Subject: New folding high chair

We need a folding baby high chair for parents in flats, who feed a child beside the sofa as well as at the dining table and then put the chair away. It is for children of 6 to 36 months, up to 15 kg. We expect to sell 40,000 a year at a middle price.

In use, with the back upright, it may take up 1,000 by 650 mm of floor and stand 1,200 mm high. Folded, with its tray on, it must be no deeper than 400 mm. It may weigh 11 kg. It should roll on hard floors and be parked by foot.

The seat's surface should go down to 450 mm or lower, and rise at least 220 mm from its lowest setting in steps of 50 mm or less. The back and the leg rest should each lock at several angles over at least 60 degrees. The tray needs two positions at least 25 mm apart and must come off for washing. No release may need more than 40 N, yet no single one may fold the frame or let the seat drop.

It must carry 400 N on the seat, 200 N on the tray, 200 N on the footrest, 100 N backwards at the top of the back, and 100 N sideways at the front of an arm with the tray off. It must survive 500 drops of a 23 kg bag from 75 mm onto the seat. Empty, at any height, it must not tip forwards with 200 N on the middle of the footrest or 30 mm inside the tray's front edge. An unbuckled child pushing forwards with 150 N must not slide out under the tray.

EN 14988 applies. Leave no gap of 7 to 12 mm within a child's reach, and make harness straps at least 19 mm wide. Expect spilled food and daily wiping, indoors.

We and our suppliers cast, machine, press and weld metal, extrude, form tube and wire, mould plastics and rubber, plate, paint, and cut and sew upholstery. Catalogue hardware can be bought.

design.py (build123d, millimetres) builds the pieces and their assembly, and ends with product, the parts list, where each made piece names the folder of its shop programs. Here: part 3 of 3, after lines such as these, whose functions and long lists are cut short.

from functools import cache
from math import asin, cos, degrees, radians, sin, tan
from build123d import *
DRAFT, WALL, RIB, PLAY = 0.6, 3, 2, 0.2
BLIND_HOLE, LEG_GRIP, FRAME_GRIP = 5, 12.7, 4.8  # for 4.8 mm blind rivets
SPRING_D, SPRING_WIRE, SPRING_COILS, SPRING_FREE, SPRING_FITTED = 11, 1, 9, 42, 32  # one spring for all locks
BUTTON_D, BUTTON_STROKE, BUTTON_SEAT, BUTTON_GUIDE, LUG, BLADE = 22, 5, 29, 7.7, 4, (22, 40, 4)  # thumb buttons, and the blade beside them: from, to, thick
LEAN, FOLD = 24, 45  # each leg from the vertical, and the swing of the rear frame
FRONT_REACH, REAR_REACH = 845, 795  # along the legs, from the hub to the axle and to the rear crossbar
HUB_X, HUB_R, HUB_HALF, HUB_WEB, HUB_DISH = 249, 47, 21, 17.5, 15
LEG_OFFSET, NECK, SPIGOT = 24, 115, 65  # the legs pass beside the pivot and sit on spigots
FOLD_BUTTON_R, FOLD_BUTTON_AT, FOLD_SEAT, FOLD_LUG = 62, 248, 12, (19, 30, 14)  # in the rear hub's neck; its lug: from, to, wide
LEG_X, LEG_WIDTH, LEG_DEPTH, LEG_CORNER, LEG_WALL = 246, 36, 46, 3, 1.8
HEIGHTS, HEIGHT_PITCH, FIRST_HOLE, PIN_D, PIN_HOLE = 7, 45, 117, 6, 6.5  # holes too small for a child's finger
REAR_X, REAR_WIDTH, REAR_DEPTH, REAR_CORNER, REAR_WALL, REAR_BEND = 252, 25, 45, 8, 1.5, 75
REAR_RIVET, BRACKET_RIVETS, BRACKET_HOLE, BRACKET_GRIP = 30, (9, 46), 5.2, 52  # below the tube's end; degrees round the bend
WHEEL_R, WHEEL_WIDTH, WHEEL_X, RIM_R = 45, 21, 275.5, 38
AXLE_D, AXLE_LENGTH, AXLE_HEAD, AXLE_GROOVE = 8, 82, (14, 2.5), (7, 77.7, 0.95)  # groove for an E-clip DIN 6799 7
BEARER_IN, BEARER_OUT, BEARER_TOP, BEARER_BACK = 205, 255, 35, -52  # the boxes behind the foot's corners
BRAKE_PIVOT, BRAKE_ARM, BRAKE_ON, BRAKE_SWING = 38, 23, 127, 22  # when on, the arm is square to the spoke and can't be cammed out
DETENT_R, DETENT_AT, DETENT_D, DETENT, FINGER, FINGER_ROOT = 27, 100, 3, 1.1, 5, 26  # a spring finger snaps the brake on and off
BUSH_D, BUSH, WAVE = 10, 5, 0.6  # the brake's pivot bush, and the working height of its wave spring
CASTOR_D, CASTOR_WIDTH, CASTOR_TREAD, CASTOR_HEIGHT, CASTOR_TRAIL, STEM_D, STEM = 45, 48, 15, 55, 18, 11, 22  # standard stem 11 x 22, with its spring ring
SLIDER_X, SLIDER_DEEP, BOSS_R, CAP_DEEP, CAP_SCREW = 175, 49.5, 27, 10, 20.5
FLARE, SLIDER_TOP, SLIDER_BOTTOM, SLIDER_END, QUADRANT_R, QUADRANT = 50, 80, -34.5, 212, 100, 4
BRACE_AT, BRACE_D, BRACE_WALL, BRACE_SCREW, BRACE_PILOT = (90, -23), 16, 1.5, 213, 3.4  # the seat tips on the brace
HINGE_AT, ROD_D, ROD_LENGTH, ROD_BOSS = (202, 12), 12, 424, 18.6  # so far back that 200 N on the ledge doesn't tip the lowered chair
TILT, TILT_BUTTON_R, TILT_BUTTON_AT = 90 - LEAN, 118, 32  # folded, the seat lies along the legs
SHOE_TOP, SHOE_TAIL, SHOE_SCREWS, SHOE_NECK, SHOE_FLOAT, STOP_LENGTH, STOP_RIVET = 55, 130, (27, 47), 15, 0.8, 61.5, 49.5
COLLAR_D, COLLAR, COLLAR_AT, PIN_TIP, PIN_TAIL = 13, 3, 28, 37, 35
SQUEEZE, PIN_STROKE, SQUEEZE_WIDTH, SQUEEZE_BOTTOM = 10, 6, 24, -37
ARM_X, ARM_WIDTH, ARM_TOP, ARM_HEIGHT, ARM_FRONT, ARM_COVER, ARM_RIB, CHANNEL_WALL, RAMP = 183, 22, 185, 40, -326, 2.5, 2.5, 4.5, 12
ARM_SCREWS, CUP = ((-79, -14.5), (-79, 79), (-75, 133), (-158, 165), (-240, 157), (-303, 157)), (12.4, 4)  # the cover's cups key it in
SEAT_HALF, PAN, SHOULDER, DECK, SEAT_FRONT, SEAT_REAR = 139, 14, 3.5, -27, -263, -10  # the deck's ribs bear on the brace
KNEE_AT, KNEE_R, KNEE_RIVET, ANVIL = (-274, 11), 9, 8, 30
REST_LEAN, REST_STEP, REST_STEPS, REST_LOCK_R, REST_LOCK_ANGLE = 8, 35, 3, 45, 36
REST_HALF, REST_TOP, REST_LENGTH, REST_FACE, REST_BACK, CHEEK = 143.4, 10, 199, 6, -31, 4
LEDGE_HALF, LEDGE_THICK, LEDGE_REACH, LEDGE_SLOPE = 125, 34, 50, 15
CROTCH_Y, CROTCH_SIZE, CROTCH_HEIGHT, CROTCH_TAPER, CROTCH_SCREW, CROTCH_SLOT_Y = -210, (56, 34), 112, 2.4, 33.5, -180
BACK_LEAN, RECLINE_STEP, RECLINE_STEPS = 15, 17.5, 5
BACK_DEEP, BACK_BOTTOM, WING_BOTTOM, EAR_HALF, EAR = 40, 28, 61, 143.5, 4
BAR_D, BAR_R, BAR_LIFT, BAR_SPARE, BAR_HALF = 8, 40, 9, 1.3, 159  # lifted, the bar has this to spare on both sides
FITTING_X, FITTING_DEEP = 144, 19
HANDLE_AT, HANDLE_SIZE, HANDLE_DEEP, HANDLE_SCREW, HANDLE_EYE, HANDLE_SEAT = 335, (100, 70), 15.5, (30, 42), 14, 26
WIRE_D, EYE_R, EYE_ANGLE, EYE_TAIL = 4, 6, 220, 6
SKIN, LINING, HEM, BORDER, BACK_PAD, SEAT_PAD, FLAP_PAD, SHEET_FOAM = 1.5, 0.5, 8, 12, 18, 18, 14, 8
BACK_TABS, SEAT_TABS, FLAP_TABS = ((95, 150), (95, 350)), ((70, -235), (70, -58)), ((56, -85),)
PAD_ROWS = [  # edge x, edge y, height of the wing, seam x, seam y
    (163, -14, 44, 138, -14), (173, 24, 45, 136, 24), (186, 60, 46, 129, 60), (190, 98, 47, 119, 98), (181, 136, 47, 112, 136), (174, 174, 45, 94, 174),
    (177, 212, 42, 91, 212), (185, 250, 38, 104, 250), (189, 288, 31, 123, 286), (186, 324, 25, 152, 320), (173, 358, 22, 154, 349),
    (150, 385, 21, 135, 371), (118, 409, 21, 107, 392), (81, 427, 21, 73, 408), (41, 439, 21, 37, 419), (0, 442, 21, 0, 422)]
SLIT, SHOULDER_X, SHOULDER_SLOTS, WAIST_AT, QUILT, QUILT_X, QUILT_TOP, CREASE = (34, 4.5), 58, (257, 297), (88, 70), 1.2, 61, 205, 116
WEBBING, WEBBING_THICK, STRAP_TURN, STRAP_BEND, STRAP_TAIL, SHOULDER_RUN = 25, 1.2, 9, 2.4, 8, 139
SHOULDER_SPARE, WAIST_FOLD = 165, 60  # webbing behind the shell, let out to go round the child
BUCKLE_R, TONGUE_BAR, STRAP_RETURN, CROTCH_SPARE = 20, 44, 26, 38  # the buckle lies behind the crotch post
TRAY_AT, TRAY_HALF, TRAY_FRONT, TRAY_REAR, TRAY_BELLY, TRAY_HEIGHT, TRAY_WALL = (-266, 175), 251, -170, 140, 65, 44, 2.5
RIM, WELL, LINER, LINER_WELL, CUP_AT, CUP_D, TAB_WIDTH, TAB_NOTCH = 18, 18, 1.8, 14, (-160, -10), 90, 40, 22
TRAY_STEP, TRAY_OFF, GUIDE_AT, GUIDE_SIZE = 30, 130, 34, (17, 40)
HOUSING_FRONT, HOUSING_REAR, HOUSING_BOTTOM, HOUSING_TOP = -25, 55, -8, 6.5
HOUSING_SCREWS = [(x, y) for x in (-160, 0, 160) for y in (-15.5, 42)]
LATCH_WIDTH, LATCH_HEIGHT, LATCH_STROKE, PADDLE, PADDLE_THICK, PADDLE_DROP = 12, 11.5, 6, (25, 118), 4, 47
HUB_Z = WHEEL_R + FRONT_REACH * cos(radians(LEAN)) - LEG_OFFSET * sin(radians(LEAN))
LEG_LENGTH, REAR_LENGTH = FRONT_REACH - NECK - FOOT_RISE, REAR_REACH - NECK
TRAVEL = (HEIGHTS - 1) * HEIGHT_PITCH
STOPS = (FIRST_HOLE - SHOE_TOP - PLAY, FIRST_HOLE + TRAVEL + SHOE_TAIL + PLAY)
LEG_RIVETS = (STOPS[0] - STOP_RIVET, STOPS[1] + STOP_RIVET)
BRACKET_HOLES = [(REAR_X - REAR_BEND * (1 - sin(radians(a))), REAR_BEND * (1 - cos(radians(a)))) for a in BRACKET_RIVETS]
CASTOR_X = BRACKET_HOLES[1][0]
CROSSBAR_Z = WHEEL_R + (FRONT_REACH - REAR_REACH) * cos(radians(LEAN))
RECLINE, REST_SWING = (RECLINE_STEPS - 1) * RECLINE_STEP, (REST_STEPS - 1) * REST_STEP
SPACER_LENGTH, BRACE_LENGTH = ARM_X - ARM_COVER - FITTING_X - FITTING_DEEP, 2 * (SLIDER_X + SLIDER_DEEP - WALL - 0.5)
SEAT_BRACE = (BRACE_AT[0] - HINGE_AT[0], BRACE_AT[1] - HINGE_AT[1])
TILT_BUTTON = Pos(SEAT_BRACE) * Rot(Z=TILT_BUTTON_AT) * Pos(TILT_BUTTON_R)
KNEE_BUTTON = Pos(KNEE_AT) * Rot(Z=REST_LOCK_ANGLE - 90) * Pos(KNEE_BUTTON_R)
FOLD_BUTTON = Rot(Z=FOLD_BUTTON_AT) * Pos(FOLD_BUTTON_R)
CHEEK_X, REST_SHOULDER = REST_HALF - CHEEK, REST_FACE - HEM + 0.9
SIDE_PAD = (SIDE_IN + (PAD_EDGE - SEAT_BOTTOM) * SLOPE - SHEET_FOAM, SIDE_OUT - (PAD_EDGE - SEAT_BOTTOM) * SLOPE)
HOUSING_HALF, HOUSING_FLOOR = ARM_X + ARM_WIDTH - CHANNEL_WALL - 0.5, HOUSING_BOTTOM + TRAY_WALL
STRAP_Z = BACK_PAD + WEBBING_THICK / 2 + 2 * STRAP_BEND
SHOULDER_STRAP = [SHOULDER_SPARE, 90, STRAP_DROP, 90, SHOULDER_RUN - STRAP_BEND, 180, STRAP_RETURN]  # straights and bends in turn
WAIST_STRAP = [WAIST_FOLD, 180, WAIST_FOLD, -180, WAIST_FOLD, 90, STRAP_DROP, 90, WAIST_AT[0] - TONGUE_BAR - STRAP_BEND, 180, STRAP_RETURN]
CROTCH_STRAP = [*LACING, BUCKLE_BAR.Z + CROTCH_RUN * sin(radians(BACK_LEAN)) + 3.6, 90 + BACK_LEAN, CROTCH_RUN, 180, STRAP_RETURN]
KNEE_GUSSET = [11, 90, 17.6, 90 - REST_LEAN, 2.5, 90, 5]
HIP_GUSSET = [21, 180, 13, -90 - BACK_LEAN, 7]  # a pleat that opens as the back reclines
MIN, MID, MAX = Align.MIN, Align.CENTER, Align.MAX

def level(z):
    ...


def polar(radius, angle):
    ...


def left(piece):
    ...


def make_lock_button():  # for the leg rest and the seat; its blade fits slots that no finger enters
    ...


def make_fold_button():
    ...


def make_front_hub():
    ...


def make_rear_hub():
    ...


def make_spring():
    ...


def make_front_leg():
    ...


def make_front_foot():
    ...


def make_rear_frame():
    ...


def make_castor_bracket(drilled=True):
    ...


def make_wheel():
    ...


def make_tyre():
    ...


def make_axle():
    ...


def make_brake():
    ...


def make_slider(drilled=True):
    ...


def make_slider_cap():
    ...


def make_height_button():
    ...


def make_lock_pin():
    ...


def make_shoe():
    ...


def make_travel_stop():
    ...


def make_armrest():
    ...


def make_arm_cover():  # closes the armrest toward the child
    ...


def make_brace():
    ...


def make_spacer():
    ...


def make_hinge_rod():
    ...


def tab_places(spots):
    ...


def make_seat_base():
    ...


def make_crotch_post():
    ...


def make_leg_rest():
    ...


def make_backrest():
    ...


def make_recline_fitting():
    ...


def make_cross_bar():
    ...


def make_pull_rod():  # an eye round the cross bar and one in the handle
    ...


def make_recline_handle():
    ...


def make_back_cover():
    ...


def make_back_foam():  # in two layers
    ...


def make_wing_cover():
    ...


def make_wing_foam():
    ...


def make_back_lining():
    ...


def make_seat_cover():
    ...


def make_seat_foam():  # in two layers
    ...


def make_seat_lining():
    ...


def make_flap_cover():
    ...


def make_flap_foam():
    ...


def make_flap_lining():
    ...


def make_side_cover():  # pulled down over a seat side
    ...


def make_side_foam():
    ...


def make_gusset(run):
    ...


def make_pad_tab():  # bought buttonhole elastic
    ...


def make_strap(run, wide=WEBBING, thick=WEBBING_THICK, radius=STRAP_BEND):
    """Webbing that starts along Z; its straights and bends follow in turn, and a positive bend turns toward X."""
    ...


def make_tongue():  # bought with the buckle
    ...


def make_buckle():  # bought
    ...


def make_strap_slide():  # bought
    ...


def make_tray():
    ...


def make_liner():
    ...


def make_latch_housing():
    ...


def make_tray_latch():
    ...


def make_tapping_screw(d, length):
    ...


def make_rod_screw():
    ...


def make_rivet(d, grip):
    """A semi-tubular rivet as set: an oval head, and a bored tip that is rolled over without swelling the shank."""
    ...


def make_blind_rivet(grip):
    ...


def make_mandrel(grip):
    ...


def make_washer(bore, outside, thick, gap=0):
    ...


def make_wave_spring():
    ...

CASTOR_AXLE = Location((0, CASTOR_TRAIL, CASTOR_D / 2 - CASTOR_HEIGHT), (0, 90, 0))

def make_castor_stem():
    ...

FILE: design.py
def make_castor_hood():
    gap = CASTOR_WIDTH - 2 * CASTOR_TREAD
    with BuildPart() as hood:
        with Locations(CASTOR_AXLE):
            Cylinder(CASTOR_D / 2 + 3, CASTOR_WIDTH - 6)
        fillet(hood.edges().filter_by(GeomType.CIRCLE), 1.5)
        split(bisect_by=level(CASTOR_D / 2 - CASTOR_HEIGHT - 3))
        with Locations((0, 0, -1.7)):
            Cylinder(7.5, 24, align=(MID, MID, MAX))
        with Locations(CASTOR_AXLE):
            Cylinder(CASTOR_D * 0.3, gap)
            with Locations((0, 0, (gap + CASTOR_WIDTH) / 4), (0, 0, -(gap + CASTOR_WIDTH) / 4)):
                Cylinder(CASTOR_D / 2 + 1, CASTOR_TREAD, mode=Mode.SUBTRACT)
            Hole(3.1)
        Cylinder(4.1, 44.4, mode=Mode.SUBTRACT)
    return hood.part


def make_castor_wheels():
    with BuildPart() as wheels:
        with Locations((0, 0, (CASTOR_WIDTH - CASTOR_TREAD) / 2 + PLAY), (0, 0, (CASTOR_TREAD - CASTOR_WIDTH) / 2 - PLAY)):
            Cylinder(CASTOR_D / 2, CASTOR_TREAD)
        fillet(wheels.edges().group_by(Axis.Z)[0] + wheels.edges().group_by(Axis.Z)[-1], 5)
        Cylinder(3, CASTOR_WIDTH - 8)
    return wheels.part


# ---- Assembly


def side(x, y, z, turn=0):
    """A place on the right side: X to the rear, Y up, Z outward."""
    return Plane((x, y, z), x_dir=(0, 1, 0), z_dir=(1, 0, 0)).location * Rot(Z=turn)


def opposite(place):
    """The matching place on the left, for a symmetric or left-hand piece."""
    (x, y, z), along, out = place.position, place.x_axis.direction, place.z_axis.direction
    return Plane((-x, y, z), x_dir=(along.X, -along.Y, -along.Z), z_dir=(-out.X, out.Y, out.Z)).location


def pair(piece, *places):
    return [at * piece for place in places for at in (opposite(place), place)]


def buttons(piece, *places):
    """Left and right, of a piece that is symmetric about its X."""
    return [at * piece for place in places for at in (opposite(place) * Rot(Z=180), place)]


def twins(piece, place):
    """Left and right, both facing the same way."""
    return [Pos(-2 * place.position.X) * place * piece, place * piece]


if __name__ == "__main__":
    flip = Rot(X=180)
    front_hub, rear_hub = side(HUB_X, 0, HUB_Z, -LEAN), side(HUB_X, 0, HUB_Z, LEAN) * Rot(Y=180)
    fold_lock = rear_hub * FOLD_BUTTON * flip
    leg = front_hub * Pos(-LEG_OFFSET, -NECK, LEG_X - HUB_X)
    track = leg * Pos(Z=-LEG_WIDTH / 2)
    shoe = track * Pos(Y=-FIRST_HOLE)
    axle_y, rear_y = (leg * Pos(Y=NECK - FRONT_REACH)).position.Y, (rear_hub * Pos(-LEG_OFFSET, -REAR_REACH)).position.Y

    wheel, brake = side(WHEEL_X, axle_y, WHEEL_R, -LEAN), side(BEARER_OUT, axle_y, WHEEL_R, -LEAN) * Pos(BRAKE_PIVOT)
    axle = wheel * Pos(Z=WHEEL_WIDTH / 2 - 3.7)
    rear_frame = Pos(0, rear_y, CROSSBAR_Z) * Rot(X=90 + LEAN)
    leg_rivets = [track * Pos(Y=-down) * flip for down in LEG_RIVETS]
    frame_rivet = rear_frame * Pos(REAR_X - REAR_WIDTH / 2, REAR_LENGTH - REAR_RIVET) * Rot(Y=-90)
    bracket, castor = side(CASTOR_X, rear_y, CASTOR_HEIGHT), Pos(CASTOR_X, rear_y, CASTOR_HEIGHT)
    pin_y, pin_z = shoe.position.Y, shoe.position.Z
    slider, seat = side(SLIDER_X, pin_y, pin_z), Pos(0, pin_y + HINGE_AT[0], pin_z + HINGE_AT[1])
    armrest, fitting, brace = seat * side(ARM_X, 0, 0), seat * side(FITTING_X, 0, 0), seat * side(0, *SEAT_BRACE)
    knee_lock, tilt_lock = seat * side(CHEEK_X + PLAY, 0, 0) * KNEE_BUTTON, armrest * Pos(Z=ARM_WIDTH + PLAY) * TILT_BUTTON
    rest = seat * Pos(0, *KNEE_AT) * Rot(X=90 - REST_LEAN)
    back = seat * Rot(X=90 - BACK_LEAN) * Pos(Z=PAN)
    pan, calf = seat * Pos(Z=PAN), rest * Pos(Z=REST_FACE)
    pads = (("Back", back, BACK_TABS), ("Seat", pan, SEAT_TABS), ("Calf", calf, FLAP_TABS))
    tabs = [(pad, face * at) for pad, face, spots in pads for at in tab_places(spots)]
    handle = back * Pos(0, HANDLE_AT, -WALL - PLAY)
    handle_screw = handle * Pos(*HANDLE_SCREW, -HANDLE_DEEP - PLAY) * flip
    buckle = back * Pos(0, WAIST_AT[1], STRAP_Z - STRAP_BEND)
    shoulders = [back * Pos(s * SHOULDER_X, SHOULDER_SLOTS[0], -HEM) * Rot(Z=-90 - s * STRAP_TURN) for s in (-1, 1)]
    waists = [back * Pos(s * WAIST_AT[0], WAIST_AT[1], -HEM) * Rot(Z=90 + s * 90) for s in (-1, 1)]
    crotch = seat * Pos(0, CROTCH_SLOT_Y) * Rot(Z=90)
    adjusters = [*[at * Pos(SHOULDER_RUN - STRAP_RETURN, 0, HEM + STRAP_Z) for at in shoulders],
                 *[back * Pos(s * (TONGUE_BAR + STRAP_RETURN), WAIST_AT[1], STRAP_Z) for s in (-1, 1)],
                 buckle * Pos(0, STRAP_BEND - BUCKLE_R - 7, STRAP_RETURN) * Plane.ZX.location]
    tray = seat * Pos(0, *TRAY_AT)
    latch = tray * Pos(Z=HOUSING_FLOOR + 0.1) * Rot(X=90)
    springs = [  # where each stands, and the bodies at its foot and at its head
        *[(at * Pos(Z=z), foot, f"{word} {head}") for place, z, foot, head in (
            (fold_lock, -FOLD_SEAT, "rear frame", "fold button"), (slider, WALL - CAP_DEEP, "sliders", "lock pin"),
            (knee_lock, -BUTTON_SEAT, "seat", "knee button"), (tilt_lock, -BUTTON_SEAT, "seat", "tilt button"))
          for word, at in (("left", opposite(place)), ("right", place))],
        (handle * Pos(0, HANDLE_SEAT + SPRING_FITTED, -6.3) * Rot(X=90), "back", "recline lock"),
        (latch * Pos(-SPRING_FITTED / 2, LATCH_HEIGHT / 2) * Rot(Y=90), "left latch", "right latch")]
    front_hub_part, rear_hub_part, bracket_part, slider_part = make_front_hub(), make_rear_hub(), make_castor_bracket(), make_slider()
    armrest_part, cover_part, fitting_part, latch_part = make_armrest(), make_arm_cover(), make_recline_fitting(), make_tray_latch()
    spring, small_screw, slide, tongue_part = make_spring(), make_tapping_screw(3.5, 13), make_strap_slide(), make_tongue()
    shoulder_strap, waist_strap, pad_tab = make_strap(SHOULDER_STRAP), make_strap(WAIST_STRAP), make_pad_tab()
    back_foam, seat_foam = make_back_foam(), make_seat_foam()

    assembly = Compound(children=[
        Pos(0, axle_y, WHEEL_R) * Rot(X=90 - LEAN) * make_front_foot(),  # Front foot-1
        *pair(make_front_leg(), leg),  # Front leg
        *pair(make_travel_stop(), track * Pos(Y=-STOPS[0]), track * Pos(Y=-STOPS[1]) * Rot(Z=180)),  # Travel stop
        *pair(make_blind_rivet(LEG_GRIP), *leg_rivets),  # Leg rivet
        *pair(make_mandrel(LEG_GRIP), *leg_rivets),  # Leg rivet mandrel
        opposite(front_hub) * left(front_hub_part),  # Left front hub-1
        front_hub * front_hub_part,  # Right front hub-1
        opposite(rear_hub) * left(rear_hub_part),  # Left rear hub-1
        rear_hub * rear_hub_part,  # Right rear hub-1
        *pair(make_rivet(8, 32), front_hub * Pos(Z=HUB_DISH + PLAY)),  # Hub rivet
        *pair(make_washer(8.4, 16, 1.6), rear_hub * Pos(Z=HUB_DISH + PLAY)),  # Hub washer
        *buttons(make_fold_button(), fold_lock),  # Fold button
        *buttons(make_lock_button(), knee_lock, tilt_lock),  # Lock button
        *[at * spring for at, _, _ in springs],  # Spring
        rear_frame * make_rear_frame(),  # Rear frame-1
        *pair(make_blind_rivet(FRAME_GRIP), frame_rivet),  # Frame rivet
        *pair(make_mandrel(FRAME_GRIP), frame_rivet),  # Frame rivet mandrel
        opposite(bracket) * left(bracket_part),  # Left castor bracket-1
        bracket * bracket_part,  # Right castor bracket-1
        *pair(make_rivet(5, BRACKET_GRIP), *[rear_frame * Pos(*hole, BRACKET_GRIP / 2) for hole in BRACKET_HOLES]),  # Bracket rivet
        *twins(make_castor_stem(), castor),  # Castor stem
        *twins(make_castor_hood(), castor),  # Castor hood
        *twins(make_castor_wheels(), castor * CASTOR_AXLE),  # Castor wheels
        *pair(make_wheel(), wheel * Rot(Z=BRAKE_ON - 90)),  # Wheel
        *pair(make_tyre(), wheel),  # Tyre
        *pair(make_axle(), axle),  # Axle
        *twins(Pos(Z=-0.45) * make_washer(7, 14, 0.9, 6), axle * Pos(Z=-AXLE_GROOVE[1] - AXLE_GROOVE[2] / 2) * Rot(Z=180)),  # Axle clip
        *twins(make_brake(), brake * Pos(Z=(BUSH - WAVE) / 2)),  # Brake
        *pair(make_washer(5.3, BUSH_D, BUSH), brake),  # Brake bush
        *pair(make_wave_spring(), brake * Pos(Z=BUSH - WAVE)),  # Wave spring
        *pair(make_washer(5.3, 15, 1), brake * Pos(Z=BUSH)),  # Brake washer
        *pair(make_rivet(5, 9.5), brake * Pos(Z=BUSH + 1)),  # Brake rivet
        opposite(slider) * left(slider_part),  # Left slider-1
        slider * slider_part,  # Right slider-1
        *pair(make_shoe(), shoe),  # Shoe
        *pair(make_tapping_screw(4.2, 16), *[slider * Pos(*polar(up, 90 - LEAN), SLIDER_DEEP + WALL) for up in SHOE_SCREWS]),  # Shoe screw
        *pair(make_height_button(), slider),  # Height button
        *pair(make_lock_pin(), slider * Pos(Z=COLLAR_AT)),  # Lock pin
        *pair(make_slider_cap(), slider),  # Slider cap
        *pair(small_screw, *[slider * Pos(s * CAP_SCREW, 0, -WALL) * flip for s in (-1, 1)]),  # Cap screw
        opposite(armrest) * left(armrest_part),  # Left armrest-1
        armrest * armrest_part,  # Right armrest-1
        opposite(armrest) * left(cover_part),  # Left armrest cover-1
        armrest * cover_part,  # Right armrest cover-1
        *pair(small_screw, *[armrest * Pos(*at, CUP[1] - ARM_COVER) * flip for at in ARM_SCREWS]),  # Armrest screw
        brace * make_brace(),  # Seat brace-1
        *pair(make_tapping_screw(4.2, 13), slider * Pos(BRACE_AT[0], SLIDER_BOTTOM, BRACE_SCREW - SLIDER_X) * Rot(X=90)),  # Brace screw
        seat * side(0, 0, 0) * make_hinge_rod(),  # Hinge rod-1
        *pair(make_rod_screw(), seat * side(ROD_LENGTH / 2 + WALL, 0, 0)),  # Rod screw
        *pair(make_spacer(), fitting * Pos(Z=FITTING_DEEP + SPACER_LENGTH / 2)),  # Spacer
        seat * make_seat_base(),  # Seat base-1
        seat * Pos(Y=CROTCH_Y) * make_crotch_post(),  # Crotch post-1
        *pair(small_screw, seat * Pos(CROTCH_SCREW, CROTCH_Y, DECK - WALL) * flip),  # Post screw
        rest * make_leg_rest(),  # Leg rest-1
        *pair(make_rivet(KNEE_RIVET, 8.8), seat * side(REST_HALF, *KNEE_AT)),  # Knee rivet
        opposite(fitting) * left(fitting_part),  # Left recline fitting-1
        fitting * fitting_part,  # Right recline fitting-1
        back * make_backrest(),  # Backrest-1
        back * Pos(0, BAR_R, -PAN) * Rot(Y=90) * make_cross_bar(),  # Cross bar-1
        back * Pos(EYE_R, BAR_R, EYE_R - PAN) * make_pull_rod(),  # Pull rod-1
        handle * make_recline_handle(),  # Recline handle-1
        *pair(make_washer(4.3, 12, 1), handle_screw),  # Handle washer
        *pair(small_screw, handle_screw * Pos(Z=1)),  # Handle screw
        back * make_back_lining(),  # Back lining-1
        *[back * Pos(Z=LINING + z) * back_foam for z in (0, SHEET_FOAM)],  # Back foam
        back * make_back_cover(),  # Back cover-1
        back * make_wing_foam(),  # Wing foam-1
        back * make_wing_cover(),  # Wing cover-1
        pan * make_seat_lining(),  # Seat lining-1
        *[pan * Pos(Z=LINING + z) * seat_foam for z in (0, SHEET_FOAM)],  # Seat foam
        pan * make_seat_cover(),  # Seat cover-1
        calf * make_flap_lining(),  # Calf lining-1
        calf * Pos(Z=LINING) * make_flap_foam(),  # Calf foam-1
        calf * make_flap_cover(),  # Calf cover-1
        *twins(Pos(Z=-SHEET_FOAM / 2) * make_side_foam(), seat * side(SIDE_PAD[0] + SHEET_FOAM / 2, 0, 0)),  # Side foam
        *twins(make_side_cover(), seat * Pos(sum(SIDE_PAD) / 2)),  # Side cover
        back * Pos(0, BACK_BOTTOM - 1.5 * SKIN, 5) * Rot(Z=-90) * flip * make_gusset(HIP_GUSSET),  # Hip gusset-1
        pan * Pos(0, SEAT_FRONT - 1 - SKIN / 2, 2) * Rot(Z=-90) * make_gusset(KNEE_GUSSET),  # Knee gusset-1
        *[at * pad_tab for _, at in tabs],  # Pad tab
        *[at * Pos(SHOULDER_SPARE + STRAP_BEND, 0, -STRAP_TAIL) * Rot(Y=-90) * shoulder_strap for at in shoulders],  # Shoulder strap
        *[at * Pos(WAIST_FOLD + STRAP_BEND, 0, -STRAP_TAIL - 4 * STRAP_BEND) * Rot(Y=-90) * waist_strap for at in waists],  # Waist strap
        crotch * Pos(16, 0, -CROTCH_SPARE - 2) * make_strap(CROTCH_STRAP),  # Crotch strap-1
        *[at * Pos(4, 0, -2.5) * slide for at in (*shoulders, *waists, crotch)],  # Strap anchor
        *[at * slide for at in adjusters],  # Strap adjuster
        *[buckle * Rot(Y=turn) * tongue_part for turn in (180, 0)],  # Tongue
        buckle * make_buckle(),  # Buckle-1
        tray * make_tray(),  # Tray-1
        tray * Pos(Z=TRAY_HEIGHT) * make_liner(),  # Tray liner-1
        tray * make_latch_housing(),  # Latch housing-1
        *[latch * Rot(Y=turn) * latch_part for turn in (180, 0)],  # Tray latch
        *[tray * Pos(*at, HOUSING_TOP - WALL) * flip * small_screw for at in HOUSING_SCREWS],  # Housing screw
    ])

    def copies(name, *numbers):
        return [f"{name}-{n}" for n in numbers or (1, 2)]

    def tabs_of(name):
        return [f"Pad tab-{k}" for k, (pad, _) in enumerate(tabs, 1) if pad == name]

    def handed(name):
        return [f"Left {name}-1", f"Right {name}-1"]

    def made(material, finish, *names):
        return {name: {"folder": name.lower().replace(" ", "_"), "material": material, "finish": finish} for name in names}

    def both(name):
        return f"Left {name}", f"Right {name}"

    def bought(what, material, finish, grams, *names, **more):
        return {name: {"bought": what, "material": material, "finish": finish, "grams": grams, **more} for name in names}

    def put(what, way=None, travel=None, **more):
        return {"put": [what] if isinstance(what, str) else what, **({"from": list(way), "travel": travel} if way else {}), **more}

    def rivet(name, n, s):
        return put([f"{name} rivet-{n}", f"{name} rivet mandrel-{n}"], (-s, 0, 0), 25)

    def point(place, s=1):
        return [s * place.position.X, place.position.Y, place.position.Z]

    def joint(name, kind, on, at, axis, limits=None, **more):
        return {"name": name, "type": kind, "on": on, "moves": name, "at": at, "axis": list(axis), **({"range": limits} if limits else {}), **more}

    black, pink, coated = "#1d1d20 plastic", "#e09ca6 plastic", "#2b2b31 paint"
    castor_unit, buckle_unit = "twin-wheel castor 45, stem 11 x 22, 25 kg", "five-point harness buckle 25 mm, acetal, black"
    long_rivet, short_rivet = "blind rivet 4.8 x 20, dome, aluminium, grip 12 to 15", "blind rivet 4.8 x 10, dome, aluminium, grip 4 to 6"
    sides = (("left", "Left", 1, -1), ("right", "Right", 2, 1))  # word, name, copy, sign of x
    up, down, ahead, behind, leftward, rightward = (0, 0, 1), (0, 0, -1), (0, -1, 0), (0, 1, 0), (-1, 0, 0), (1, 0, 0)
    up_leg, up_rear, rear_face = leg.y_axis.direction, rear_frame.y_axis.direction, rear_frame.z_axis.direction
    up_back, back_face, rest_face = back.y_axis.direction, back.z_axis.direction, rest.z_axis.direction
    free = {lock: {f"{word} {lock}": stroke for word, *_ in sides}
            for lock, stroke in (("fold button", BUTTON_STROKE), ("knee button", BUTTON_STROKE), ("tilt button", BUTTON_STROKE), ("height button", SQUEEZE),
                                 ("lock pin", PIN_STROKE), ("latch", LATCH_STROKE))}
    shut = {lock: dict.fromkeys(joints, 0) for lock, joints in free.items()}
    padding = {"Back": ["Back lining-1", *copies("Back foam"), "Back cover-1", "Wing foam-1", "Wing cover-1"],
               "Seat": ["Seat lining-1", *copies("Seat foam"), "Seat cover-1"], "Calf": ["Calf lining-1", "Calf foam-1", "Calf cover-1"]}
    straps = [*copies("Shoulder strap"), *copies("Waist strap"), "Crotch strap-1"]
    finger_x, finger_y = polar(DETENT_R, DETENT_AT)

    product = {
        "name": "Folding high chair",
        "yearly": 40000,
        "pieces": {
            **made("aluminium 6063-T6", coated, "Front leg", "Rear frame"),
            **made("PP", black, "Front foot", "Wheel", "Seat base", "Crotch post", "Leg rest", "Backrest", "Recline handle", "Tray", "Latch housing",
                   *both("armrest cover")),
            **made("PP", "#dedee2 plastic", "Tray liner"),
            **made("PA6-GF30", black, *both("front hub"), *both("rear hub"), *both("castor bracket"), *both("slider"), *both("armrest"),
                   *both("recline fitting"), "Slider cap", "Travel stop"),
            **made("acetal (POM)", black, "Fold button", "Lock button", "Brake", "Shoe", "Height button", "Tray latch"),
            **made("TPE", "black rubber", "Tyre"),
            **made("cold-heading steel C10C", "zinc steel", "Axle", "Lock pin"),
            **made("mild steel S235", "zinc steel", "Seat brace", "Spacer", "Hinge rod", "Cross bar", "Pull rod"),
            **made("stainless steel 304", "stainless steel", "Spring"),
            **made("foam", "dark grey foam", "Back foam", "Wing foam", "Seat foam", "Calf foam", "Side foam"),
            **made("leather", pink, "Back cover", "Wing cover", "Seat cover", "Calf cover", "Side cover", "Hip gusset", "Knee gusset"),  # PU leather
            **made("fabric", "grey fabric", "Back lining", "Seat lining", "Calf lining"),

            **bought("polyester webbing 25 x 1.2, woven edges, black, hot-cut to length", "fabric", "black fabric", 8, "Shoulder strap", "Waist strap",
                     "Crotch strap"),
            **bought("buttonhole elastic 20 x 1, black, hot-cut to length", "fabric", "black fabric", 0.5, "Pad tab"),
            **bought(castor_unit, "zinc steel", "zinc steel", 26, "Castor stem"),
            **bought(castor_unit, "pa6", black, 24, "Castor hood", "Castor wheels"),
            **bought(buckle_unit, "pom", black, 8, "Buckle", "Tongue"),
            **bought("three-bar strap slide 25 mm, acetal, black", "pom", black, 2.5, "Strap anchor", "Strap adjuster"),
            **bought("round spacer M5 x 5, bore 5.3, outside 10, nylon", "pa6", black, 0.3, "Brake bush"),
            **bought("wave spring washer 10 x 15 x 0.15, for 10 mm shaft, 25 N", "spring steel", "bright steel", 0.1, "Wave spring", flexible=True),
            **bought("large or penny washer ISO7093 M5, 15 x 1, zinc steel", "mild steel", "zinc steel", 1.2, "Brake washer"),
            **bought("large or penny washer ISO7093 M4, 12 x 1, zinc steel", "mild steel", "zinc steel", 0.8, "Handle washer"),
            **bought("semi-tubular rivet 8 x 37, oval head, steel, grips 32", "mild steel", "zinc steel", 15, "Hub rivet", set=True),
            **bought("semi-tubular rivet 8 x 13.5, oval head, steel, grips 8.8", "mild steel", "zinc steel", 6, "Knee rivet", set=True),
            **bought("semi-tubular rivet 5 x 55, oval head, steel, grips 52", "mild steel", "zinc steel", 8.5, "Bracket rivet", set=True),
            **bought("semi-tubular rivet 5 x 12.5, oval head, steel, grips 9.5", "mild steel", "zinc steel", 2.1, "Brake rivet", set=True),
            **bought(long_rivet, "aluminium AlMg3.5", "black paint", 0.9, "Leg rivet", set=True),
            **bought(long_rivet, "mild steel", "zinc steel", 1.1, "Leg rivet mandrel"),
            **bought(short_rivet, "aluminium AlMg3.5", "black paint", 0.6, "Frame rivet", set=True),
            **bought(short_rivet, "mild steel", "zinc steel", 0.7, "Frame rivet mandrel"),
            **{name: {"bought": what} for what, names in (
                ("ISO7089 M8", ["Hub washer"]), ("DIN6799 7", ["Axle clip"]), ("ISO7380 M6x16", ["Rod screw"]),
                ("TAPPING 4.2x16", ["Shoe screw"]), ("TAPPING 4.2x13", ["Brace screw"]),
                ("TAPPING 3.5x13", ["Armrest screw", "Cap screw", "Post screw", "Handle screw", "Housing screw"])) for name in names},
        },
        "bodies": {
            "front frame": ["Front foot-1"],
            "rear frame": ["Rear frame-1", *handed("rear hub"), *handed("castor bracket"), *copies("Frame rivet"), *copies("Frame rivet mandrel"),
                           *copies("Bracket rivet", 1, 2, 3, 4), *copies("Castor stem"), *copies("Spring")],
            "sliders": [*handed("slider"), "Seat brace-1", *copies("Spring", 3, 4), *copies("Shoe"), *copies("Slider cap"), *copies("Brace screw"),
                        *copies("Shoe screw", 1, 2, 3, 4), *copies("Cap screw", 1, 2, 3, 4)],
            "seat": ["Seat base-1", "Hinge rod-1", "Crotch post-1", *padding["Seat"], *tabs_of("Seat"), "Hip gusset-1", "Knee gusset-1", "Crotch strap-1",
                     "Strap anchor-5", "Strap adjuster-5", *copies("Spring", 5, 6, 7, 8), *copies("Armrest screw", *range(1, 2 * len(ARM_SCREWS) + 1)),
                     *handed("armrest"), *handed("armrest cover"), *handed("recline fitting"),
                     *[c for name in ("Rod screw", "Spacer", "Post screw", "Knee rivet", "Side foam", "Side cover") for c in copies(name)]],
            "back": ["Backrest-1", *padding["Back"], *tabs_of("Back"), "Buckle-1", "Spring-9", *copies("Strap anchor", 1, 2, 3, 4),
                     *copies("Strap adjuster", 1, 2, 3, 4),
                     *[c for name in ("Handle washer", "Handle screw", "Shoulder strap", "Waist strap", "Tongue") for c in copies(name)]],
            "recline lock": ["Recline handle-1", "Pull rod-1", "Cross bar-1"],
            "leg rest": ["Leg rest-1", *padding["Calf"], *tabs_of("Calf")],
            "tray": ["Tray-1", "Tray liner-1", "Latch housing-1", "Spring-10", *copies("Housing screw", *range(1, 7))],
            **{f"{word} {body}": parts for word, _, n, _ in sides for body, parts in (
                ("wheel", [f"Wheel-{n}", f"Tyre-{n}"]), ("brake", [f"Brake-{n}"]), ("castor", [f"Castor hood-{n}"]), ("castor wheels", [f"Castor wheels-{n}"]),
                ("fold button", [f"Fold button-{n}"]), ("knee button", [f"Lock button-{n}"]), ("tilt button", [f"Lock button-{n + 2}"]),
                ("height button", [f"Height button-{n}"]), ("lock pin", [f"Lock pin-{n}"]), ("latch", [f"Tray latch-{n}"]))},
        },
        "joins": [
            ["Tray liner-1", "Tray-1", "snap"], ["Pull rod-1", "Cross bar-1", "crimp"], ["Pull rod-1", "Recline handle-1", "linked"],
            *[[f"{pad} lining-1", f"{pad} cover-1", "sew"] for pad, *_ in pads], ["Wing cover-1", "Back cover-1", "sew"], ["Wing cover-1", "Back lining-1", "sew"],
            ["Back foam-1", "Back foam-2", "glue"], ["Back foam-2", "Back cover-1", "glue"],
            *[[f"{gusset} gusset-1", f"{pad} cover-1", "sew"] for gusset, pad in (("Hip", "Back"), ("Hip", "Seat"), ("Knee", "Seat"), ("Knee", "Calf"))],
            *[[tab, f"{pad} lining-1", "sew"] for pad, *_ in pads for tab in tabs_of(pad)],  # their buttonholes are captive behind the shells' Ts
            *[[f"{name} rivet mandrel-{n}", f"{name} rivet-{n}", "crimp"] for name, count in (("Leg", 4), ("Frame", 2)) for n in range(1, count + 1)],
            # each strap is laced through its anchor, turns round its tongue or the buckle, and is sewn to its adjuster
            *[join for k, (strap, end) in enumerate(zip(straps, [*2 * copies("Tongue"), "Buckle-1"]), 1) for join in (
                [strap, f"Strap anchor-{k}", "tie"], [strap, end, "tie"], [strap, f"Strap adjuster-{k}", "sew"])],
            *[join for _, name, n, _ in sides for join in (
                [f"Tyre-{n}", f"Wheel-{n}", "overmould"],
                [f"Castor stem-{n}", f"{name} castor bracket-1", "press"],  # pushed in, and held by its spring ring
                [f"Rod screw-{n}", "Hinge rod-1", "glue"],  # thread locker
                [f"Side cover-{n}", "Seat cover-1", "sew"], [f"Side foam-{n}", f"Side cover-{n}", "glue"])],
        ],
        "joints": [
            joint("rear frame", "hinge", "front frame", point(front_hub, 0), leftward, [0, FOLD], after=free["fold button"], lifted=True,
                  holds_by=["Fold button-2", "Right front hub-1"]),
            joint("sliders", "slide", "front frame", point(shoe), -up_leg, [0, TRAVEL], after=free["height button"] | free["lock pin"],
                  holds_by=["Lock pin-2", "Front leg-2"]),
            joint("seat", "hinge", "sliders", point(brace), rightward, [0, TILT], after=free["tilt button"], holds_by=["Lock button-4", "Right slider-1"]),
            joint("back", "hinge", "seat", point(seat), leftward, [0, RECLINE], after={"recline lock": BAR_LIFT},
                  holds_by=["Cross bar-1", "Right recline fitting-1"]),
            joint("recline lock", "slide", "back", point(handle), up_back, [0, BAR_LIFT]),
            joint("leg rest", "hinge", "seat", point(rest), leftward, [0, REST_SWING], after=free["knee button"], holds_by=["Lock button-2", "Leg rest-1"]),
            joint("tray", "slide", "seat", point(tray), ahead, [0, TRAY_OFF], after=free["latch"], comes_out=True, holds_by=["Tray latch-2", "Right armrest-1"]),
            *[one for word, _, n, s in sides for one in (
                joint(f"{word} wheel", "hinge", "front frame", point(wheel, s), leftward),
                joint(f"{word} brake", "hinge", "front frame", point(brake, s), leftward, [0, BRAKE_SWING], holds_by=[f"Wave spring-{n}", f"Brake-{n}"]),
                joint(f"{word} castor", "hinge", "rear frame", point(castor, s), up),
                joint(f"{word} castor wheels", "hinge", f"{word} castor", point(castor * CASTOR_AXLE, s), leftward),
                joint(f"{word} fold button", "slide", "rear frame", point(fold_lock, s), (-s, 0, 0), [0, BUTTON_STROKE]),
                joint(f"{word} knee button", "slide", "seat", point(knee_lock, s), (-s, 0, 0), [0, BUTTON_STROKE]),
                joint(f"{word} tilt button", "slide", "seat", point(tilt_lock, s), (-s, 0, 0), [0, BUTTON_STROKE]),
                joint(f"{word} height button", "slide", "sliders", point(slider * Pos(Z=COLLAR_AT), s), up, [0, SQUEEZE], holds_by="hand"),
                joint(f"{word} lock pin", "slide", "sliders", point(slider * Pos(Z=COLLAR_AT), s), (-s, 0, 0), [0, PIN_STROKE]),
                joint(f"{word} latch", "slide", "tray", point(latch * Pos(PADDLE[1]), s), (-s, 0, 0), [0, LATCH_STROKE]))],
        ],
        "limbs": [{"name": f"{word} detent", "of": f"Brake-{n}", "box": [[finger_x - FINGER, finger_y - FINGER / 2 - 0.1, -6], [FINGER_ROOT, finger_y + FINGER, 6]],
                   "at": point(brake * Pos(FINGER_ROOT, finger_y), s), "axis": leftward, "range": [0, 2.5]} for word, _, n, s in sides],
        "stops": [
            *[{"joint": "rear frame", "at": at, "between": ["Right rear hub-1", "Right front hub-1"]} for at in (0, FOLD)],
            *[{"joint": "sliders", "at": at, "between": ["Shoe-2", f"Travel stop-{n}"]} for at, n in ((0, 2), (TRAVEL, 4))],
            *[{"joint": "seat", "at": at, "between": ["Right armrest-1", "Right slider-1"]} for at in (0, TILT)],
            *[{"joint": "back", "at": at, "between": ["Cross bar-1", "Right recline fitting-1"]} for at in (0, RECLINE)],
            *[{"joint": "leg rest", "at": at, "between": ["Leg rest-1", "Seat base-1"]} for at in (0, REST_SWING)],
            {"joint": "recline lock", "at": BAR_LIFT, "between": ["Recline handle-1", "Backrest-1"]},
            *[{"joint": f"{word} brake", "at": at, "between": [f"Brake-{n}", "Front foot-1"]} for word, _, n, _ in sides for at in (0, BRAKE_SWING)],
            {"joint": "tray", "at": 0, "between": ["Latch housing-1", "Right armrest-1"]},
        ],
        "followers": [{"joint": f"{word} {name}", "between": between, "toward": -1} for word, _, n, _ in sides
                      for name, between in (("lock pin", [f"Lock pin-{n}", f"Height button-{n}"]), ("detent", [f"{word} detent", "Front foot-1"]))],
        "springs": [{"copy": f"Spring-{k + 1}", "from": [foot, point(at)], "to": [head, point(at * Pos(Z=SPRING_FITTED))]}
                    for k, (at, foot, head) in enumerate(springs)],
        "slings": [["Crotch strap-1", "seat", "back"], ["Hip gusset-1", "seat", "back"], ["Knee gusset-1", "seat", "leg rest"]],
        "order": [
            *[{"group": f"{word} slider", "steps": [
                put(f"{name} slider-1"), put(f"Shoe-{n}", (s, 0, 0), 20), put(copies("Shoe screw", n, n + 2), (s, 0, 0), 30),
                put(f"Height button-{n}", (-s, 0, 0), 60), put(f"Lock pin-{n}", (-s, 0, 0), 80), put(f"Spring-{n + 2}", (-s, 0, 0), 50),
                put(f"Slider cap-{n}", (-s, 0, 0), 40), put(copies("Cap screw", n, n + 2), (-s, 0, 0), 30)]} for word, name, n, s in sides],
            *[{"group": f"{word} armrest", "steps": [
                put(f"{name} armrest-1"), put(f"{name} armrest cover-1", (-s, 0, 0), 20),
                put(copies("Armrest screw", *range(n, 2 * len(ARM_SCREWS) + 1, 2)), (-s, 0, 0), 30)]} for word, name, n, s in sides],
            *[{"group": f"{pad} pad", "steps": [put(f"{pad} lining-1"), *[put(part, face.z_axis.direction, 60) for part in padding[pad][1:]]]}
              for pad, face, _ in pads],
            {"group": "back", "steps": [
                put("Backrest-1"), put("Pull rod-1", -back_face, 50), put("Cross bar-1", leftward, 330), put("Spring-9", -back_face, 50),
                put("Recline handle-1", -back_face, 50), put(copies("Handle washer"), -back_face, 30), put(copies("Handle screw"), -back_face, 40),
                put("@Back pad", back_face, 90)]},
            {"group": "seat", "steps": [
                put("Seat base-1"), put("Crotch post-1", down, 190), put(copies("Post screw"), down, 60),
                *[put(part, (s, 0, 0), 50) for _, _, n, s in sides for part in (f"Spring-{n + 4}", f"Lock button-{n}")],
                put("Leg rest-1", ahead, 90, aside={f"Lock button-{n}": [-s * BUTTON_STROKE, 0, 0] for _, _, n, s in sides}),
                *[put(f"Knee rivet-{n}", (s, 0, 0), 30) for _, _, n, s in sides],
                put("@Seat pad", up, 150), put(copies("Side foam"), up, 130), put(copies("Side cover"), up, 130), put("@Calf pad", rest_face, 60),
                put("@back", behind, 150), put("Hinge rod-1", leftward, 400), put("Seat brace-1", leftward, 400),
                *[step for word, name, n, s in sides for step in (
                    *[put(part, (s, 0, 0), 90) for part in (f"{name} recline fitting-1", f"Spacer-{n}", f"@{word} armrest", f"Rod screw-{n}", f"Spring-{n + 6}",
                                                            f"Lock button-{n + 2}", f"@{word} slider")],
                    put(f"Brace screw-{n}", down, 30))],
                put(["Buckle-1", *copies("Tongue")], back_face, 60),
                *[put(part, in_place="threaded") for part in ("Hip gusset-1", "Knee gusset-1", *copies("Pad tab", *range(1, len(tabs) + 1)), *straps)],
                *[put(f"Strap {part}-{k}", along=strap) for k, strap in enumerate(straps, 1) for part in ("adjuster", "anchor")]]},
            *[{"group": f"{word} hub", "steps": [
                put(f"{name} rear hub-1"), put(f"Spring-{n}", (s, 0, 0), 50), put(f"Fold button-{n}", (s, 0, 0), 50), put(f"{name} front hub-1", (s, 0, 0), 60),
                put(f"Hub washer-{n}", (-s, 0, 0), 20), put(f"Hub rivet-{n}", (s, 0, 0), 60)]} for word, name, n, s in sides],
            *[{"group": f"{word} leg", "steps": [put(f"Front leg-{n}"), put(f"Travel stop-{n}", up_leg, 90), put(f"@{word} hub", up_leg, 90),
                rivet("Leg", n, s)]} for word, _, n, s in sides],
            *[{"group": f"{word} wheel", "steps": [put(f"Wheel-{n}"), put(f"Tyre-{n}", (s, 0, 0), 40)]} for word, _, n, s in sides],
            {"group": "latches", "steps": [put("Spring-10"), *[put(f"Tray latch-{n}", (s, 0, 0), 20) for _, _, n, s in sides]]},
            {"group": "tray", "steps": [
                put("Latch housing-1"), put("@latches", up, 80), put("Tray-1", up, 60), put(copies("Housing screw", *range(1, 7)), down, 40),
                put("Tray liner-1", up, 50)]},
            put("@tray"), put("@seat", behind, 320, aside={f"Tray latch-{n}": [-s * LATCH_STROKE, 0, 0] for _, _, n, s in sides}),
            *[put(f"@{word} leg", up_leg, LEG_LENGTH, aside={f"Lock pin-{n}": [-s * PIN_STROKE, 0, 0]}) for word, _, n, s in sides],
            put(copies("Travel stop", 3, 4), -up_leg, 150), put("Front foot-1", -up_leg, 90), *[rivet("Leg", n + 2, s) for _, _, n, s in sides],
            put("Rear frame-1", -up_rear, 90),
            *[step for word, name, n, s in sides for step in (
                rivet("Frame", n, s), put(f"{name} castor bracket-1", -up_rear, 80), put(copies("Bracket rivet", n, n + 2), rear_face, 70),
                put([f"Castor {part}-{n}" for part in ("stem", "hood", "wheels")], down, 40),
                *[put(f"{part}-{n}", (s, 0, 0), 40) for part in ("Brake bush", "Brake", "Wave spring", "Brake washer", "Brake rivet")],
                put(f"@{word} wheel", (s, 0, 0), 40), put(f"Axle-{n}", (s, 0, 0), 100), put(f"Axle clip-{n}", leg.x_axis.direction, 60))],
        ],
        "show": [
            {"move": free["latch"], "seconds": 0.2}, {"move": {"tray": TRAY_STEP}, "seconds": 0.4}, {"move": shut["latch"] | free["height button"], "seconds": 0.2},
            {"move": {"sliders": TRAVEL}, "seconds": 1}, {"move": {"sliders": 0}, "seconds": 0.8},
            {"move": {**shut["height button"], "recline lock": BAR_LIFT, **free["knee button"]}, "seconds": 0.3},
            {"move": {"back": RECLINE, "leg rest": REST_SWING}, "seconds": 1.1},
            {"move": {"recline lock": 0, **shut["knee button"], **free["tilt button"], **free["fold button"]}, "seconds": 0.3},
            {"move": {"seat": TILT}, "seconds": 1}, {"move": {"rear frame": FOLD}, "seconds": 1},
            {"move": shut["tilt button"] | shut["fold button"], "seconds": 0.2},
        ],
        "carries": [{"on": ["Seat cover-1"], "newtons": 400}],
        "spec": {"size": [800, 580, 1050], "grams": 9100,
                 "loads": [*[{"on": "Tray-1", "newtons": 200, "way": down, "at": point(tray * Pos(0, y, TRAY_HEIGHT - WELL))} for y in (-30, TRAY_FRONT + 30)],
                           *[{"on": "Tray-1", "newtons": 200, "way": way, "at": point(tray * Pos(Z=TRAY_HEIGHT - WELL))} for way in (ahead, leftward)],
                           {"on": "Right armrest-1", "newtons": 100, "way": leftward, "at": point(armrest * Pos(ARM_FRONT + 14, ARM_TOP - 30, ARM_WIDTH))},
                           {"on": "Backrest-1", "newtons": 100, "way": list(-back_face), "at": point(back * Pos(Y=PAD_ROWS[-1][1] - BORDER))},
                           {"on": "Leg rest-1", "newtons": 200, "way": down, "at": point(rest * Pos(0, LEDGE_THICK - REST_LENGTH - 7, LEDGE_REACH / 2))}]},
    }
